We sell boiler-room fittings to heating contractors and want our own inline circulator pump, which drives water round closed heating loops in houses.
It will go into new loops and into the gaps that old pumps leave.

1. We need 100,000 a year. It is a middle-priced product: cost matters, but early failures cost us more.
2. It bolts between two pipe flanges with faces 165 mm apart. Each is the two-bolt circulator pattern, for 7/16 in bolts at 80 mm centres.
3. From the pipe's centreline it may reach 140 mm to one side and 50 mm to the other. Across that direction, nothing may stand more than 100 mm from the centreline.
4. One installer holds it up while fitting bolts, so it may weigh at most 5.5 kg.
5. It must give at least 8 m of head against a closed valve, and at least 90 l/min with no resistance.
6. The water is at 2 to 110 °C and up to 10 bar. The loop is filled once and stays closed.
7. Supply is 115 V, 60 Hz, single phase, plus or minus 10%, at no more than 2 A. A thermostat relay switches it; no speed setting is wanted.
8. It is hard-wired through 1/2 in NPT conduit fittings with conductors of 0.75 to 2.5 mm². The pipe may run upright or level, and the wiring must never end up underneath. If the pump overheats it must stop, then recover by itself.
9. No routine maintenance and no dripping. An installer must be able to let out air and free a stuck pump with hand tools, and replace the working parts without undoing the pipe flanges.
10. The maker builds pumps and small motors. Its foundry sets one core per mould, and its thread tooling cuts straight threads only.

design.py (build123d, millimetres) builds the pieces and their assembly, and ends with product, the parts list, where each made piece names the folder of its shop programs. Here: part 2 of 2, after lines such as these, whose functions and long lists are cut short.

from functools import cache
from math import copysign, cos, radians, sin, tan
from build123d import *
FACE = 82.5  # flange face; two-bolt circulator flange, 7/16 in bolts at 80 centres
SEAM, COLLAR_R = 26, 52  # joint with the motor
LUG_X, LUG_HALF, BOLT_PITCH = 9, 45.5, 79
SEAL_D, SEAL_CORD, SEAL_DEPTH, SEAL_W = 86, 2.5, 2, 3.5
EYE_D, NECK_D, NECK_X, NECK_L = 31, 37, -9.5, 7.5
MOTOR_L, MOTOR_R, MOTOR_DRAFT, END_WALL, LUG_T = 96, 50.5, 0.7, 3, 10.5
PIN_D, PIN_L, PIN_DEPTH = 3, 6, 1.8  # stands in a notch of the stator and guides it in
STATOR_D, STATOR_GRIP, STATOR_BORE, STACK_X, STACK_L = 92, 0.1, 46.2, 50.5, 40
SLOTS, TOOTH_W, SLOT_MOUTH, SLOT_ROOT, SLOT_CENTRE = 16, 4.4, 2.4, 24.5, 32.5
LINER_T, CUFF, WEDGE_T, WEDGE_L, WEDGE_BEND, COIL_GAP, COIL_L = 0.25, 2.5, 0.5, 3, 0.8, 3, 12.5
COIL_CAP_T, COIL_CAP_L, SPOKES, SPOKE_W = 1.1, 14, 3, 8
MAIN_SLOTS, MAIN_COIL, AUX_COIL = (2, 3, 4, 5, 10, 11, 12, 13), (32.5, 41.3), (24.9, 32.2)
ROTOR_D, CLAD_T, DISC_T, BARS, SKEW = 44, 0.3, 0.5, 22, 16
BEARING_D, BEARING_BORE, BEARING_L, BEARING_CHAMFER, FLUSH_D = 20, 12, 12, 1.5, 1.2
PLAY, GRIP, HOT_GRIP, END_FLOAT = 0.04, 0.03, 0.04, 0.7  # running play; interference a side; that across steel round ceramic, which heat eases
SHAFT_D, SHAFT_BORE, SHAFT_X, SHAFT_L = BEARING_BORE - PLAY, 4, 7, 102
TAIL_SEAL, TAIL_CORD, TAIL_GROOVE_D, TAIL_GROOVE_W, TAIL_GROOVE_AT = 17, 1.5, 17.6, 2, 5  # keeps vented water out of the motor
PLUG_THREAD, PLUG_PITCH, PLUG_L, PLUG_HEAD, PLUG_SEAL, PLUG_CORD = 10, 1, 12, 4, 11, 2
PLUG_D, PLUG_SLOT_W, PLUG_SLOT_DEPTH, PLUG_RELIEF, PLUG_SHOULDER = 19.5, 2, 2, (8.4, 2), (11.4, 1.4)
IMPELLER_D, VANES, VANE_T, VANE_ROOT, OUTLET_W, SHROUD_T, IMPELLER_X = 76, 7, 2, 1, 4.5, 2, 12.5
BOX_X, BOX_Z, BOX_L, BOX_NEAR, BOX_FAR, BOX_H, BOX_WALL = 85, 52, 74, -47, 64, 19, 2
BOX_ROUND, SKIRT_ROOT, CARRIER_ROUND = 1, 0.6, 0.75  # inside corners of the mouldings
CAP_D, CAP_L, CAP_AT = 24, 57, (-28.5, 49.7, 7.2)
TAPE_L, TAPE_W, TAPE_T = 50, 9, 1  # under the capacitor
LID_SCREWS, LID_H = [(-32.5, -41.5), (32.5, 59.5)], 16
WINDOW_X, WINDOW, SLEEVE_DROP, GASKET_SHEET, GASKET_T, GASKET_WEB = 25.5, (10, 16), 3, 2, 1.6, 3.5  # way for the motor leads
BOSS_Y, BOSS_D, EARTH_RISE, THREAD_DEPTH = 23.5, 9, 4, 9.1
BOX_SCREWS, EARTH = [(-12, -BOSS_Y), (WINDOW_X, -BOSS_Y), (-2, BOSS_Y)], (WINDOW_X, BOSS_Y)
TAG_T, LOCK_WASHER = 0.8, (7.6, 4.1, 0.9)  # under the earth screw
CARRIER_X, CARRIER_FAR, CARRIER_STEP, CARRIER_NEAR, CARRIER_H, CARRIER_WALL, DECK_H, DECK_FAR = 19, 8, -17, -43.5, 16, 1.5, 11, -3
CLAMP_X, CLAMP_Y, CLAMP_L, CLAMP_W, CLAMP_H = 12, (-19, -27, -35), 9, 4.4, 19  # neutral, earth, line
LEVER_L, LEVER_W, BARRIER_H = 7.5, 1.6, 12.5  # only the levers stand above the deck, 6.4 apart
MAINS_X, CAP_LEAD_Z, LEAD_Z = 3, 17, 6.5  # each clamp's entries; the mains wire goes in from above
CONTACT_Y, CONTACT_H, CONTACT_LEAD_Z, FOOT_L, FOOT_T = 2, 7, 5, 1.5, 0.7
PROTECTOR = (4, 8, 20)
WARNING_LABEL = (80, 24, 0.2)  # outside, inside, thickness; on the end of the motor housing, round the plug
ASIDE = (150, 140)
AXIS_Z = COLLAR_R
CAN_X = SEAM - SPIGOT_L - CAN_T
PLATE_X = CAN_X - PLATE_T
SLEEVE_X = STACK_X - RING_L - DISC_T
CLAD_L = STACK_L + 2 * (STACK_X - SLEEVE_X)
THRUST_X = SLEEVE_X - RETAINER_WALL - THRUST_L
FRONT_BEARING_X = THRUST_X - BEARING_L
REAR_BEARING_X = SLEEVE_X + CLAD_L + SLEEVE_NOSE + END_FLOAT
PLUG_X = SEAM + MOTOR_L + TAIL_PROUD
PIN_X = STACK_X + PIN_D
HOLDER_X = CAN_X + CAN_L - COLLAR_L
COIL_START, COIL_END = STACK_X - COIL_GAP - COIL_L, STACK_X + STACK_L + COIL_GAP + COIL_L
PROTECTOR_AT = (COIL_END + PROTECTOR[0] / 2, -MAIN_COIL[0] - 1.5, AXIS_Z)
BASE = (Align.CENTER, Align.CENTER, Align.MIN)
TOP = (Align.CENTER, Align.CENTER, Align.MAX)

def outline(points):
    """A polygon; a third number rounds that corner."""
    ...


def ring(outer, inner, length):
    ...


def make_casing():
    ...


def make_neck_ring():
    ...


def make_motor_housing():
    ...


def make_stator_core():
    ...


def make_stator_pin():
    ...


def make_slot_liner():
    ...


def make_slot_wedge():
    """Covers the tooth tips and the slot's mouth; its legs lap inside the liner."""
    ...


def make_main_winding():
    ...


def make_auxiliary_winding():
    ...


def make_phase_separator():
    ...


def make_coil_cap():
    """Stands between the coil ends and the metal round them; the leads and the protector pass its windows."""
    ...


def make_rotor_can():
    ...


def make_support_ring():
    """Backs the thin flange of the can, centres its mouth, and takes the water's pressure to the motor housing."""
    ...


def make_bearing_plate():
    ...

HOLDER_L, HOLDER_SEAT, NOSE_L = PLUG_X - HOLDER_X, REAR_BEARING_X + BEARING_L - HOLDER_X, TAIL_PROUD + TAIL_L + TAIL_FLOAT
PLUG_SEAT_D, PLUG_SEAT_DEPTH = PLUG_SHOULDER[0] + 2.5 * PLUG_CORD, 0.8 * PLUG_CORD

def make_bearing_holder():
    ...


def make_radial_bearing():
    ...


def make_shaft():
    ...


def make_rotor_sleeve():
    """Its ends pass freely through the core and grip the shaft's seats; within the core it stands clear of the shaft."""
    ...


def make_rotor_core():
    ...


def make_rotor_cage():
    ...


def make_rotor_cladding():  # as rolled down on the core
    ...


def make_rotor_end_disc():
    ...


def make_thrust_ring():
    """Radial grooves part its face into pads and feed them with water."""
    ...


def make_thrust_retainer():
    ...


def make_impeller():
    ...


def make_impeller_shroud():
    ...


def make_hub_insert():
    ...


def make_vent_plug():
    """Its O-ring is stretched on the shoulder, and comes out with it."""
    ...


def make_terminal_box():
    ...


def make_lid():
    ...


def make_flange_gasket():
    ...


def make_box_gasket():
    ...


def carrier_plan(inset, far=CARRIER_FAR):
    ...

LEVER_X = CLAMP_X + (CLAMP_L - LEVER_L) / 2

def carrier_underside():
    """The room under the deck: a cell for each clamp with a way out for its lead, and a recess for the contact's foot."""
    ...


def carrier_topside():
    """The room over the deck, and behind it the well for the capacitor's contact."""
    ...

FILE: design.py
@cache
def make_terminal_carrier():
    with BuildPart() as carrier:
        with BuildSketch():
            add(carrier_plan(0))
        extrude(amount=CARRIER_H, taper=0.6)
        with BuildSketch():  # an ear on either side of the clamps
            for screw, size in zip(BOX_SCREWS, ((13.8, 13.6), (14.6, 26))):
                with Locations(screw):
                    Rectangle(*size)
                    Circle(2.25, mode=Mode.SUBTRACT)
        extrude(amount=CARRIER_WALL)
        fillet(carrier.edges().filter_by_position(Axis.Z, CARRIER_WALL - 0.1, CARRIER_H - 1).filter_by(Edge.is_interior), CARRIER_ROUND)
        add(carrier_underside(), mode=Mode.SUBTRACT)
        add(carrier_topside(), mode=Mode.SUBTRACT)
        with BuildSketch():
            with Locations(*[(LEVER_X, y) for y in CLAMP_Y]):
                Rectangle(LEVER_L, LEVER_W - 2 * GRIP)
            with Locations((CLAMP_X, CONTACT_Y)):
                Rectangle(CLAMP_L, CLAMP_W - 2 * GRIP)
            with Locations(*[(MAINS_X, y) for y in CLAMP_Y], (5, CLAMP_Y[0] + 7)):
                Rectangle(5, 3.5)
        extrude(amount=DECK_H, mode=Mode.SUBTRACT)
        with BuildSketch(Plane.XY.offset(DECK_H)):  # way in for the mains wires
            with Locations((-2, CARRIER_STEP - 2)):
                Rectangle(20, 9, align=(Align.MAX, Align.CENTER))
        extrude(amount=CARRIER_H, taper=-1, mode=Mode.SUBTRACT)
        with BuildSketch(Plane.XY.offset(CARRIER_WALL + 1)):  # way out for the contact's lead
            with Locations((CARRIER_X, CONTACT_Y)):
                Rectangle(5, 3.5)
        extrude(amount=CARRIER_H, taper=-1, mode=Mode.SUBTRACT)
    return carrier.part


def make_terminal_clamp():
    x, entry, step, shoulder = CLAMP_L / 2, MAINS_X - CLAMP_X, CLAMP_H - 3.5, DECK_H - CARRIER_WALL
    with BuildPart() as clamp:
        with Locations((x, 0)):  # the body is shut in under the deck
            Box(x - entry + 3.5, CLAMP_W, shoulder, align=(Align.MAX, Align.CENTER, Align.MIN))
        with BuildSketch(Plane.XZ):  # release lever
            add(outline([(x - LEVER_L, shoulder), (x, shoulder), (x, CLAMP_H, 2.5), (0, CLAMP_H, 0.5), (0, step), (x - LEVER_L, step, 1.5)]))
        extrude(amount=LEVER_W / 2, both=True)
        with Locations((entry, 0, shoulder)):
            Hole(1.25, 8)
        for face, z, d in ((0, CAP_LEAD_Z, 1.2), (x, LEAD_Z, 1.5)):
            with Locations(Plane.YZ.offset(face)), Locations((0, z)):
                Cylinder(d / 2, 6, mode=Mode.SUBTRACT)
    return clamp.part


def make_capacitor_contact():
    with BuildPart() as contact:
        Box(CLAMP_L, CLAMP_W, CONTACT_H, align=BASE)
        with Locations((-CLAMP_L / 2, 0)):
            Box(2 * FOOT_L, CLAMP_W, FOOT_T, align=BASE)
        with Locations((0, 0, CONTACT_H)):
            Hole(1.5, 4)
    return contact.part


def make_capacitor():
    with BuildPart() as capacitor:
        Cylinder(CAP_D / 2, CAP_L, align=BASE)
        fillet(capacitor.edges().filter_by(GeomType.CIRCLE), 0.4)
        Cylinder(CAP_D / 2 - 1, 1, align=BASE, mode=Mode.SUBTRACT)  # the resin lies below the rim
    return capacitor.part


def make_capacitor_tape():
    with BuildPart() as tape:
        add(ring(CAP_D + 2 * TAPE_T, CAP_D, TAPE_L))
        Box(CAP_D, TAPE_W, TAPE_L, align=(Align.MIN, Align.CENTER, Align.MIN), mode=Mode.INTERSECT)
    return tape.part


def make_protector():
    with BuildPart() as protector:
        Box(*PROTECTOR)
        fillet(protector.edges().filter_by(Axis.Z), 1)
    return protector.part


def make_o_ring(bore, cord):
    with BuildPart() as o_ring:
        Torus((bore + cord) / 2, cord / 2)
    return o_ring.part


def make_lock_washer():  # pressed flat
    return ring(*LOCK_WASHER)


def make_warning_label():
    return ring(*WARNING_LABEL)


def make_motor_screw():
    with BuildPart() as screw:  # ISO 4762 M6 x 25
        Cylinder(3, 25, align=TOP)
        Cylinder(5, 6, align=BASE)
        chamfer(screw.edges().sort_by(Axis.Z)[-1], 0.5)
        with BuildSketch(Plane.XY.offset(6)):
            RegularPolygon(2.5, 6, major_radius=False)
        extrude(amount=-3.3, mode=Mode.SUBTRACT)
    return screw.part


def make_pan_screw(d, length, head_d, head_h):
    with BuildPart() as screw:
        Cylinder(d / 2, length, align=TOP)
        Cylinder(head_d / 2, head_h, align=BASE)
        fillet(screw.edges().sort_by(Axis.Z)[-1], head_h / 2)
        with Locations((0, 0, head_h)), PolarLocations(0, 2, angular_range=180):
            Box(d, d / 4, head_h / 2, align=TOP, mode=Mode.SUBTRACT)
    return screw.part


def on_shaft(x, flipped=False):
    """Lays a piece's z along the shaft, at x."""
    return Location((x, 0, AXIS_Z), (0, -90 if flipped else 90, 0))


def in_box(x, y, z):
    return (BOX_X + x, y, AXIS_Z + BOX_Z + z)


if __name__ == "__main__":
    bearing, disc, liner, clamp, motor_screw = make_radial_bearing(), make_rotor_end_disc(), make_slot_liner(), make_terminal_clamp(), make_motor_screw()
    wedge, separator, coil_cap = make_slot_wedge(), make_phase_separator(), make_coil_cap()
    box_screw, lid_screw, flange_gasket = make_pan_screw(4, 10, 8, 3.1), make_pan_screw(2.9, 9.5, 5.6, 2.4), make_flange_gasket()
    assembly = Compound(children=[
        Location((0, 0, AXIS_Z)) * make_casing(),  # Casing-1
        on_shaft(NECK_X) * make_neck_ring(),  # Neck ring-1
        on_shaft(CAN_X - SEAL_DEPTH / 2) * make_o_ring(SEAL_D, SEAL_CORD),  # Casing O-ring-1
        Location((SEAM, 0, AXIS_Z)) * make_motor_housing(),  # Motor housing-1
        *[on_shaft(SEAM + LUG_T) * place * motor_screw for place in GridLocations(BOLT_PITCH, BOLT_PITCH, 2, 2)],  # Motor screw
        on_shaft(STACK_X) * make_stator_core(),  # Stator core-1
        Location((PIN_X, 0, AXIS_Z + STATOR_D / 2 - PIN_DEPTH)) * make_stator_pin(),  # Stator pin-1
        *[on_shaft(STACK_X - CUFF) * place * liner for place in PolarLocations(0, SLOTS)],  # Slot liner
        *[on_shaft(STACK_X - CUFF) * place * wedge for place in PolarLocations(0, SLOTS)],  # Slot wedge
        on_shaft(STACK_X) * make_main_winding(),  # Main winding-1
        on_shaft(STACK_X) * make_auxiliary_winding(),  # Auxiliary winding-1
        *[on_shaft(x) * separator for x in (COIL_START, COIL_END - COIL_L)],  # Phase separator
        on_shaft(COIL_START) * coil_cap,  # Coil cap-1
        on_shaft(COIL_END, flipped=True) * coil_cap,  # Coil cap-2
        Location(PROTECTOR_AT) * make_protector(),  # Thermal protector-1
        on_shaft(CAN_X) * make_support_ring(),  # Support ring-1
        on_shaft(CAN_X) * make_rotor_can(),  # Rotor can-1
        on_shaft(HOLDER_X) * make_bearing_holder(),  # Bearing holder-1
        on_shaft(PLUG_X - TAIL_GROOVE_AT) * make_o_ring(TAIL_SEAL, TAIL_CORD),  # Tail O-ring-1
        on_shaft(PLATE_X) * make_bearing_plate(),  # Bearing plate-1
        on_shaft(FRONT_BEARING_X) * bearing,  # Radial bearing-1
        on_shaft(REAR_BEARING_X + BEARING_L, flipped=True) * bearing,  # Radial bearing-2
        on_shaft(SHAFT_X) * make_shaft(),  # Shaft-1
        on_shaft(SLEEVE_X) * make_rotor_sleeve(),  # Rotor sleeve-1
        on_shaft(STACK_X) * make_rotor_core(),  # Rotor core-1
        on_shaft(STACK_X) * make_rotor_cage(),  # Rotor cage-1
        on_shaft(SLEEVE_X) * make_rotor_cladding(),  # Rotor cladding-1
        *[on_shaft(x) * disc for x in (SLEEVE_X, SLEEVE_X + CLAD_L - DISC_T)],  # Rotor end disc
        on_shaft(THRUST_X) * make_thrust_ring(),  # Thrust ring-1
        on_shaft(THRUST_X) * make_thrust_retainer(),  # Thrust retainer-1
        on_shaft(SHAFT_X) * make_hub_insert(),  # Hub insert-1
        on_shaft(IMPELLER_X) * make_impeller(),  # Impeller-1
        on_shaft(IMPELLER_X) * make_impeller_shroud(),  # Impeller shroud-1
        on_shaft(PLUG_X - PLUG_SEAT_DEPTH / 2) * make_o_ring(PLUG_SEAL, PLUG_CORD),  # Plug O-ring-1
        on_shaft(PLUG_X) * make_vent_plug(),  # Vent plug-1
        on_shaft(SEAM + MOTOR_L) * make_warning_label(),  # Warning label-1
        Location(in_box(WINDOW_X, 0, -(GASKET_SHEET + GASKET_T) / 2)) * make_box_gasket(),  # Box gasket-1
        Location(in_box(0, 0, 0)) * make_terminal_box(),  # Terminal box-1
        Location(in_box(0, 0, BOX_WALL)) * make_terminal_carrier(),  # Terminal carrier-1
        *[Location(in_box(CLAMP_X, y, BOX_WALL)) * clamp for y in CLAMP_Y],  # Terminal clamp
        Location(in_box(CLAMP_X, CONTACT_Y, BOX_WALL)) * make_capacitor_contact(),  # Capacitor contact-1
        Location(in_box(*CAP_AT), (0, 90, 0)) * make_capacitor(),  # Capacitor-1
        Location(in_box(-TAPE_L / 2, *CAP_AT[1:]), (0, 90, 0)) * make_capacitor_tape(),  # Capacitor tape-1
        *[Location(in_box(x, y, BOX_WALL + ear)) * box_screw for (x, y), ear in zip(BOX_SCREWS, (CARRIER_WALL, CARRIER_WALL, 0))],  # Box screw
        Location(in_box(*EARTH, EARTH_RISE + TAG_T)) * make_lock_washer(),  # Lock washer-1
        Location(in_box(*EARTH, EARTH_RISE + TAG_T + LOCK_WASHER[2])) * make_pan_screw(4, 8, 8, 3.1),  # Earth screw-1
        Location((*ASIDE, LID_H), (0, 180, 0)) * make_lid(),  # Lid-1
        *[Location((ASIDE[0] + x, ASIDE[1] - 35, 2.8), (90, 0, 0)) * lid_screw for x in (-56, -46)],  # Lid screw
        *[Location((ASIDE[0] + x, ASIDE[1] + 100, 0)) * flange_gasket for x in (-10, 52)],  # Flange gasket
    ])

    RED, EPDM, STAINLESS, FILM = "#96323c paint", "rubber EPDM", "stainless steel 304", ("polyester-aramid laminate", "white plastic")
    MADE = {  # material and finish
        "Casing": ("cast iron", RED), "Neck ring": (STAINLESS, "stainless steel"), "Motor housing": ("aluminium A380", RED),
        "Stator core": ("electrical steel M400-50A", "steel"), "Slot liner": FILM, "Slot wedge": FILM, "Phase separator": FILM, "Coil cap": ("PPS-GF40 V0", "black plastic"),
        "Main winding": ("copper winding", "copper"), "Auxiliary winding": ("copper winding", "copper"),
        "Support ring": ("aluminium A380", "aluminium"), "Rotor can": (STAINLESS, "stainless steel"), "Bearing holder": (STAINLESS, "stainless steel"), "Bearing plate": (STAINLESS, "stainless steel"),
        "Radial bearing": ("ceramic Al2O3", "white"), "Shaft": ("ceramic Al2O3", "white"), "Rotor sleeve": (STAINLESS, "stainless steel"),
        "Rotor core": ("electrical steel M400-50A", "steel"),
        "Rotor cage": ("aluminium A380", "aluminium"),  # bars and rings are sized for this alloy's low conductivity
        "Rotor cladding": (STAINLESS, "stainless steel"), "Rotor end disc": (STAINLESS, "stainless steel"),
        "Thrust ring": ("graphite", "dark grey"),  # resin-impregnated carbon
        "Thrust retainer": (EPDM, "black rubber"), "Hub insert": (STAINLESS, "stainless steel"),
        "Impeller": ("PPSU", "#c9b27c plastic"), "Impeller shroud": ("PPSU", "#c9b27c plastic"),
        "Vent plug": ("brass C360", "nickel"), "Box gasket": (EPDM, "black rubber"), "Flange gasket": (EPDM, "black rubber"),
        "Terminal box": ("PA6-GF30 V0", RED), "Terminal carrier": ("PA6-GF30 V0", "black plastic"), "Lid": ("PA6-GF30 V0", "black plastic"),
    }
    pieces = {name: {"folder": name.lower().replace(" ", "_"), "material": material, "finish": finish} for name, (material, finish) in MADE.items()}
    pieces["Terminal box"]["inside"] = "black plastic"
    pieces["Rotor cladding"]["set"] = True
    for film in ("Slot liner", "Slot wedge", "Phase separator"):
        pieces[film]["flexible"] = True
    pieces["Vent plug"]["threads"] = [{"male": True, "d": PLUG_THREAD, "pitch": PLUG_PITCH, "from": [0, 0, -PLUG_SHOULDER[1] - PLUG_RELIEF[1]], "to": [0, 0, -PLUG_L]}]
    pieces["Bearing holder"]["threads"] = [{"male": False, "d": PLUG_THREAD, "pitch": PLUG_PITCH, "from": [0, 0, HOLDER_SEAT], "to": [0, 0, HOLDER_L - PLUG_SEAT_DEPTH]}]
    pieces |= {
        "Motor screw": {"bought": "ISO4762 M6x25", "finish": RED},
        "Stator pin": {"bought": f"ISO2338 {PIN_D}x{PIN_L}"},
        "Box screw": {"bought": "ISO7045 M4x10"},
        "Earth screw": {"bought": "ISO7045 M4x8"},
        "Lock washer": {"bought": "spring lock washer M4, DIN 127 B, 4.1 x 7.6 x 0.9", "material": "zinc steel", "finish": "zinc steel", "grams": 0.2},
        "Lid screw": {"bought": "TAPPING 2.9x9.5"},
        "Casing O-ring": {"bought": f"ORING {SEAL_D}x{SEAL_CORD}", "material": EPDM},
        "Plug O-ring": {"bought": f"ORING {PLUG_SEAL}x{PLUG_CORD}", "material": EPDM},
        "Tail O-ring": {"bought": f"ORING {TAIL_SEAL}x{TAIL_CORD}", "material": EPDM},
        "Capacitor tape": {"bought": f"double-sided acrylic foam tape {TAPE_L} x {TAPE_W} x {TAPE_T}, 120 C", "material": "foam", "finish": "dark grey", "grams": 0.3},
        "Capacitor": {"bought": "motor run capacitor 20 uF 200 V, 24 x 57, leads", "material": "PP film and resin", "finish": "#cfc878 plastic", "inside": "black plastic", "grams": 35},
        "Warning label": {"bought": "printed polyester label, 80 outside, 24 inside, 0.2 thick, 150 C, black on yellow: HOT WATER UNDER PRESSURE. Let the water cool before slackening the plug. "
                                    "Before taking out plug or motor: switch off, shut the valves on both sides or drain the loop, and let the pressure out past the slackened plug.",
                          "material": "polyester film", "finish": "#f2c21a plastic", "grams": 1.3},
        "Thermal protector": {"bought": "bimetal thermal protector 250 V 5 A, opens at 150 C, self-resetting, sleeved", "material": "steel", "finish": "white plastic", "grams": 3},
        "Terminal clamp": {"bought": "spring clamp terminal 2.5 mm2, 300 V, 15 A, with two push-in entries for leads", "material": "tinned brass", "finish": "tinned", "grams": 2},
        "Capacitor contact": {"bought": "push-in contact 1 mm2, 300 V, 10 A", "material": "tinned brass", "finish": "tinned", "grams": 1},
    }

    def copies(name, count):
        return [f"{name}-{k + 1}" for k in range(count)]

    def put(names, way, travel):
        return {"put": names if isinstance(names, list) else [names], "from": way, "travel": travel}

    FRONT, REAR, ABOVE, BELOW = [-1, 0, 0], [1, 0, 0], [0, 0, 1], [0, 0, -1]
    SEPARATORS, CAPS = copies("Phase separator", 2), copies("Coil cap", 2)
    LINERS, WEDGES, CLAMPS, DISCS = copies("Slot liner", SLOTS), copies("Slot wedge", SLOTS), copies("Terminal clamp", 3), copies("Rotor end disc", 2)
    SPARES = ["Lid-1", *copies("Lid screw", 2), *copies("Flange gasket", 2)]

    def coil_end(copy, coil, angle):
        """A lead out of a winding's rear end, at an angle from the top."""
        r = sum(coil) / 2
        return {"on": copy, "by": "lead", "at": [COIL_END, r * sin(radians(angle)), AXIS_Z + r * cos(radians(angle))], "out": REAR}

    def protector_end(side):
        x, y, z = PROTECTOR_AT
        return {"on": "Thermal protector-1", "by": "lead", "at": [x, y, z + side * PROTECTOR[2] / 2], "out": [0, 0, side]}

    def terminal(copy, y, z=LEAD_Z):
        return {"on": copy, "by": "spring", "at": in_box(CLAMP_X + CLAMP_L / 2, y, BOX_WALL + z), "out": REAR, "after": "Earth screw-1"}

    def capacitor_end(dz):
        x, y, z = CAP_AT
        return {"on": "Capacitor-1", "by": "lead", "at": in_box(x + 1, y - 2, z + dz), "out": [-0.5, -0.87, 0]}

    NEUTRAL, GROUND, LINE = zip(CLAMPS, CLAMP_Y)
    harnesses = [
        {"name": "Stator links", "after": "Thermal protector-1",
         "ends": {"protector": protector_end(-1), "main": coil_end("Main winding-1", MAIN_COIL, 180), "aux": coil_end("Auxiliary winding-1", AUX_COIL, 190)},
         "holds": {"fork": {"at": [COIL_END + 7, -24, AXIS_Z - 24], "along": [0, 1, -0.5]}},
         "runs": [["protector", 22, "fork"], ["fork", 32, "main"], ["fork", 24, "aux"]],
         "wires": [["common", "protector.1", "main.1", "AWG20 PTFE black", 1.35], ["common", "protector.1", "aux.1", "AWG20 PTFE black", 1.35]]},
        {"name": "Motor leads", "after": "Thermal protector-1",
         "ends": {"protector": protector_end(1), "main": coil_end("Main winding-1", MAIN_COIL, 45), "aux": coil_end("Auxiliary winding-1", AUX_COIL, 25),
                  "line": terminal(*LINE), "neutral": terminal(*NEUTRAL), "contact": terminal("Capacitor contact-1", CONTACT_Y, CONTACT_LEAD_Z)},
         "holds": {"tape": {"by": "tape", "on": "Coil cap-2", "at": [COIL_END + COIL_CAP_T + 2, 0, AXIS_Z + MAIN_COIL[0] + 4], "along": ABOVE}},  # on a spoke; it takes the pull off the coils' joints
         "runs": [["protector", 51, "tape"], ["main", 36, "tape"], ["aux", 22, "tape"],
                  {"via": ["tape", 64, in_box(27, -3, 4), in_box(32, -14, 5.2), in_box(32, LINE[1], 7), "line"], "cover": "sleeve", "dressed": True},
                  {"via": ["tape", 41, in_box(23.5, -3, 7), in_box(23.5, NEUTRAL[1], 8.5), "neutral"], "cover": "sleeve", "dressed": True},
                  {"via": ["tape", 29, in_box(WINDOW_X, CONTACT_Y, 2), "contact"], "cover": "sleeve"}],
         "wires": [["L", "line.1", "protector.1", "AWG20 PTFE black", 1.7], ["N", "neutral.1", "main.1", "AWG20 PTFE white", 1.35], ["aux", "contact.1", "aux.1", "AWG20 PTFE red", 1.35]]},
        {"name": "Earth lead", "after": "Earth screw-1",
         "ends": {"clamp": terminal(*GROUND), "ring": {"on": "Earth screw-1", "by": "ring M4", "at": in_box(*EARTH, EARTH_RISE), "out": [0.3, -1, 0], "row": ABOVE}},
         "runs": [{"via": ["clamp", 48, in_box(28, GROUND[1], 8.5), in_box(31, 0, 8.5), "ring"], "dressed": True}],
         "wires": [["PE", "clamp.1", "ring.1", "AWG18 silicone green-yellow"]]},
        {"name": "Capacitor neutral lead", "after": "Capacitor-1",
         "ends": {"capacitor": capacitor_end(-2), "neutral": {"on": CLAMPS[0], "by": "spring", "at": in_box(CLAMP_X, CLAMP_Y[0], BOX_WALL + CAP_LEAD_Z), "out": FRONT}},
         "runs": [{"via": ["capacitor", 96, in_box(-32, 36, 6), in_box(-31, 3, 9), in_box(-20, -6, 19.8), in_box(-4, -16, 20), "neutral"], "dressed": True}],
         "wires": [["N", "capacitor.1", "neutral.1", "AWG18 600 V brown", 1.35]]},
        {"name": "Capacitor winding lead", "after": "Capacitor-1",
         "ends": {"capacitor": capacitor_end(3), "contact": {"on": "Capacitor contact-1", "by": "spring", "at": in_box(CLAMP_X, CONTACT_Y, BOX_WALL + CONTACT_H), "out": ABOVE}},
         "runs": [{"via": ["capacitor", 94, in_box(-32, 36, 10), in_box(-31, 7, 11), in_box(-20, -2, 19.8), in_box(-2, -3, 18), in_box(CLAMP_X, CONTACT_Y, 19), "contact"], "dressed": True}],
         "wires": [["aux", "capacitor.1", "contact.1", "AWG18 600 V brown", 1.35]]},
    ]
    product = {
        "name": "Inline wet rotor circulator pump",
        "yearly": 100000,
        "pieces": pieces,
        "bodies": {"frame": ["Casing-1"], "plug": ["Vent plug-1", "Plug O-ring-1"],
                   "rotor": ["Shaft-1", "Rotor sleeve-1", "Rotor core-1", "Rotor cage-1", "Rotor cladding-1", *DISCS, "Thrust retainer-1", "Thrust ring-1", "Hub insert-1", "Impeller-1", "Impeller shroud-1"]},
        "joins": [
            ["Neck ring-1", "Casing-1", "press"], ["Stator pin-1", "Motor housing-1", "press"],
            ["Stator core-1", "Motor housing-1", "press"],  # shrunk in with the housing hot
            *[[liner, "Stator core-1", "glue"] for liner in LINERS],
            *[[LINERS[k], "Main winding-1" if k in MAIN_SLOTS else "Auxiliary winding-1", "glue"] for k in range(SLOTS)],
            *[[wedge, liner, "glue"] for wedge, liner in zip(WEDGES, LINERS)], *[[cover, "Main winding-1", "glue"] for cover in (*SEPARATORS, *CAPS)],
            ["Thermal protector-1", "Main winding-1", "glue"],  # laced to the coil ends and varnished
            ["Bearing holder-1", "Rotor can-1", "weld"],  # laser
            ["Support ring-1", "Motor housing-1", "press"], ["Bearing plate-1", "Rotor can-1", "press"], ["Plug O-ring-1", "Vent plug-1", "press"],
            ["Radial bearing-1", "Bearing plate-1", "press"], ["Radial bearing-2", "Bearing holder-1", "press"],
            ["Rotor cage-1", "Rotor core-1", "overmould"],  # die-cast into the core
            ["Rotor sleeve-1", "Rotor core-1", "press"], ["Shaft-1", "Rotor sleeve-1", "press"], ["Rotor cladding-1", "Rotor core-1", "crimp"],
            *[[disc, other, "weld"] for disc in DISCS for other in ("Rotor sleeve-1", "Rotor cladding-1")],  # laser
            ["Thrust retainer-1", "Shaft-1", "press"], ["Thrust ring-1", "Thrust retainer-1", "press"],
            ["Impeller-1", "Hub insert-1", "overmould"], ["Hub insert-1", "Shaft-1", "press"],
            ["Impeller shroud-1", "Impeller-1", "weld"],  # ultrasonic
            *[[clamp, "Terminal carrier-1", "press"] for clamp in (*CLAMPS, "Capacitor contact-1")],  # then shut in between the carrier and the box's floor
            ["Capacitor tape-1", "Terminal box-1", "glue"], ["Capacitor-1", "Capacitor tape-1", "glue"],
            ["Warning label-1", "Motor housing-1", "glue"],
        ],
        "joints": [
            {"name": "spin", "type": "hinge", "on": "frame", "moves": "rotor", "at": [STACK_X, 0, AXIS_Z], "axis": REAR},
            {"name": "vent", "type": "screw", "on": "frame", "moves": "plug", "at": [PLUG_X, 0, AXIS_Z], "axis": REAR, "pitch": PLUG_PITCH, "range": [0, 360 * PLUG_L / PLUG_PITCH], "comes_out": True},
        ],
        "order": [
            # The coils are wound outside and drawn into the slots with the wedges; cage and impeller are cast and moulded in place, and come from no side
            {"group": "stator", "steps": [{"put": ["Stator core-1"]}, put(LINERS, REAR, 50), put(WEDGES, REAR, 50), {"put": ["Main winding-1"], "in_place": "wound"},
                                          put(SEPARATORS[0], FRONT, 15), put(SEPARATORS[1], REAR, 15), {"put": ["Auxiliary winding-1"], "in_place": "wound"},
                                          put(CAPS[0], FRONT, 20), put(CAPS[1], REAR, 20), put("Thermal protector-1", REAR, 10)]},
            {"group": "can", "steps": [{"put": ["Rotor can-1"]}, put("Bearing holder-1", FRONT, 105), put("Radial bearing-2", FRONT, 95), put("Tail O-ring-1", REAR, 10)]},
            {"group": "plate", "steps": [{"put": ["Bearing plate-1"]}, put("Radial bearing-1", REAR, 20)]},
            {"group": "impeller", "steps": [{"put": ["Hub insert-1"]}, put("Impeller-1", FRONT, 20), put("Impeller shroud-1", FRONT, 20)]},
            {"group": "rotor", "steps": [{"put": ["Rotor core-1"]}, put("Rotor cage-1", REAR, 50), put("Rotor sleeve-1", FRONT, 60), put("Rotor cladding-1", REAR, 60),
                                         put(DISCS[0], FRONT, 10), put(DISCS[1], REAR, 10), put("Shaft-1", FRONT, 75), put("Thrust retainer-1", FRONT, 45),
                                         put("Thrust ring-1", FRONT, 45), put("@plate", FRONT, 40), put("@impeller", FRONT, 20)]},
            {"group": "motor", "steps": [{"put": ["Motor housing-1"]}, put("Stator pin-1", ABOVE, 15), put("@stator", FRONT, 95), put("Support ring-1", FRONT, 20),
                                         put("@can", FRONT, 105), put("@rotor", FRONT, 95)]},
            {"group": "plug", "steps": [{"put": ["Vent plug-1"]}, put("Plug O-ring-1", FRONT, 15)]},
            {"group": "terminals", "steps": [{"put": ["Terminal carrier-1"]}, put([*CLAMPS, "Capacitor contact-1"], BELOW, 25)]},
            {"put": ["Casing-1"]}, put("Neck ring-1", REAR, 45), put("Casing O-ring-1", REAR, 15), put("@motor", REAR, 45), put(copies("Motor screw", 4), REAR, 30),
            put("@plug", REAR, 15), put("Warning label-1", REAR, 15), put("Box gasket-1", ABOVE, 10), put("Terminal box-1", ABOVE, 20), put("@terminals", ABOVE, 30),
            put("Lock washer-1", ABOVE, 25), put([*copies("Box screw", 3), "Earth screw-1"], ABOVE, 35), put("Capacitor tape-1", ABOVE, 30), put("Capacitor-1", ABOVE, 30), put(SPARES, ABOVE, 30),
        ],
        "harnesses": harnesses,
        "show": [{"move": {"vent": 540}, "seconds": 1}, {"move": {"vent": 0}, "seconds": 1}, {"move": {"spin": 2160}, "seconds": 4, "steady": True}],
        "stands": False,
        "mounted": ["Casing-1"],
        "beside": SPARES,
        "spec": {"volts": 115, "watts": 195, "grams": 5100,
                 "loads": [{"in": "Casing-1", "bar": 10}, {"in": "Rotor can-1", "bar": 10}, {"joint": "spin", "newton_metres": 0.4}],
                 "flows": [{"of": "water", "bar": 10, "in": [0, 2 - FACE, AXIS_Z], "out": [0, FACE - 2, AXIS_Z]}],
                 "mates": [["Terminal box-1", "1/2 NPT"], ["Casing-1", "two-bolt circulator flange 80", [0, -FACE, AXIS_Z], [0, -1, 0]],
                           ["Casing-1", "two-bolt circulator flange 80", [0, FACE, AXIS_Z], [0, 1, 0]]]},
    }
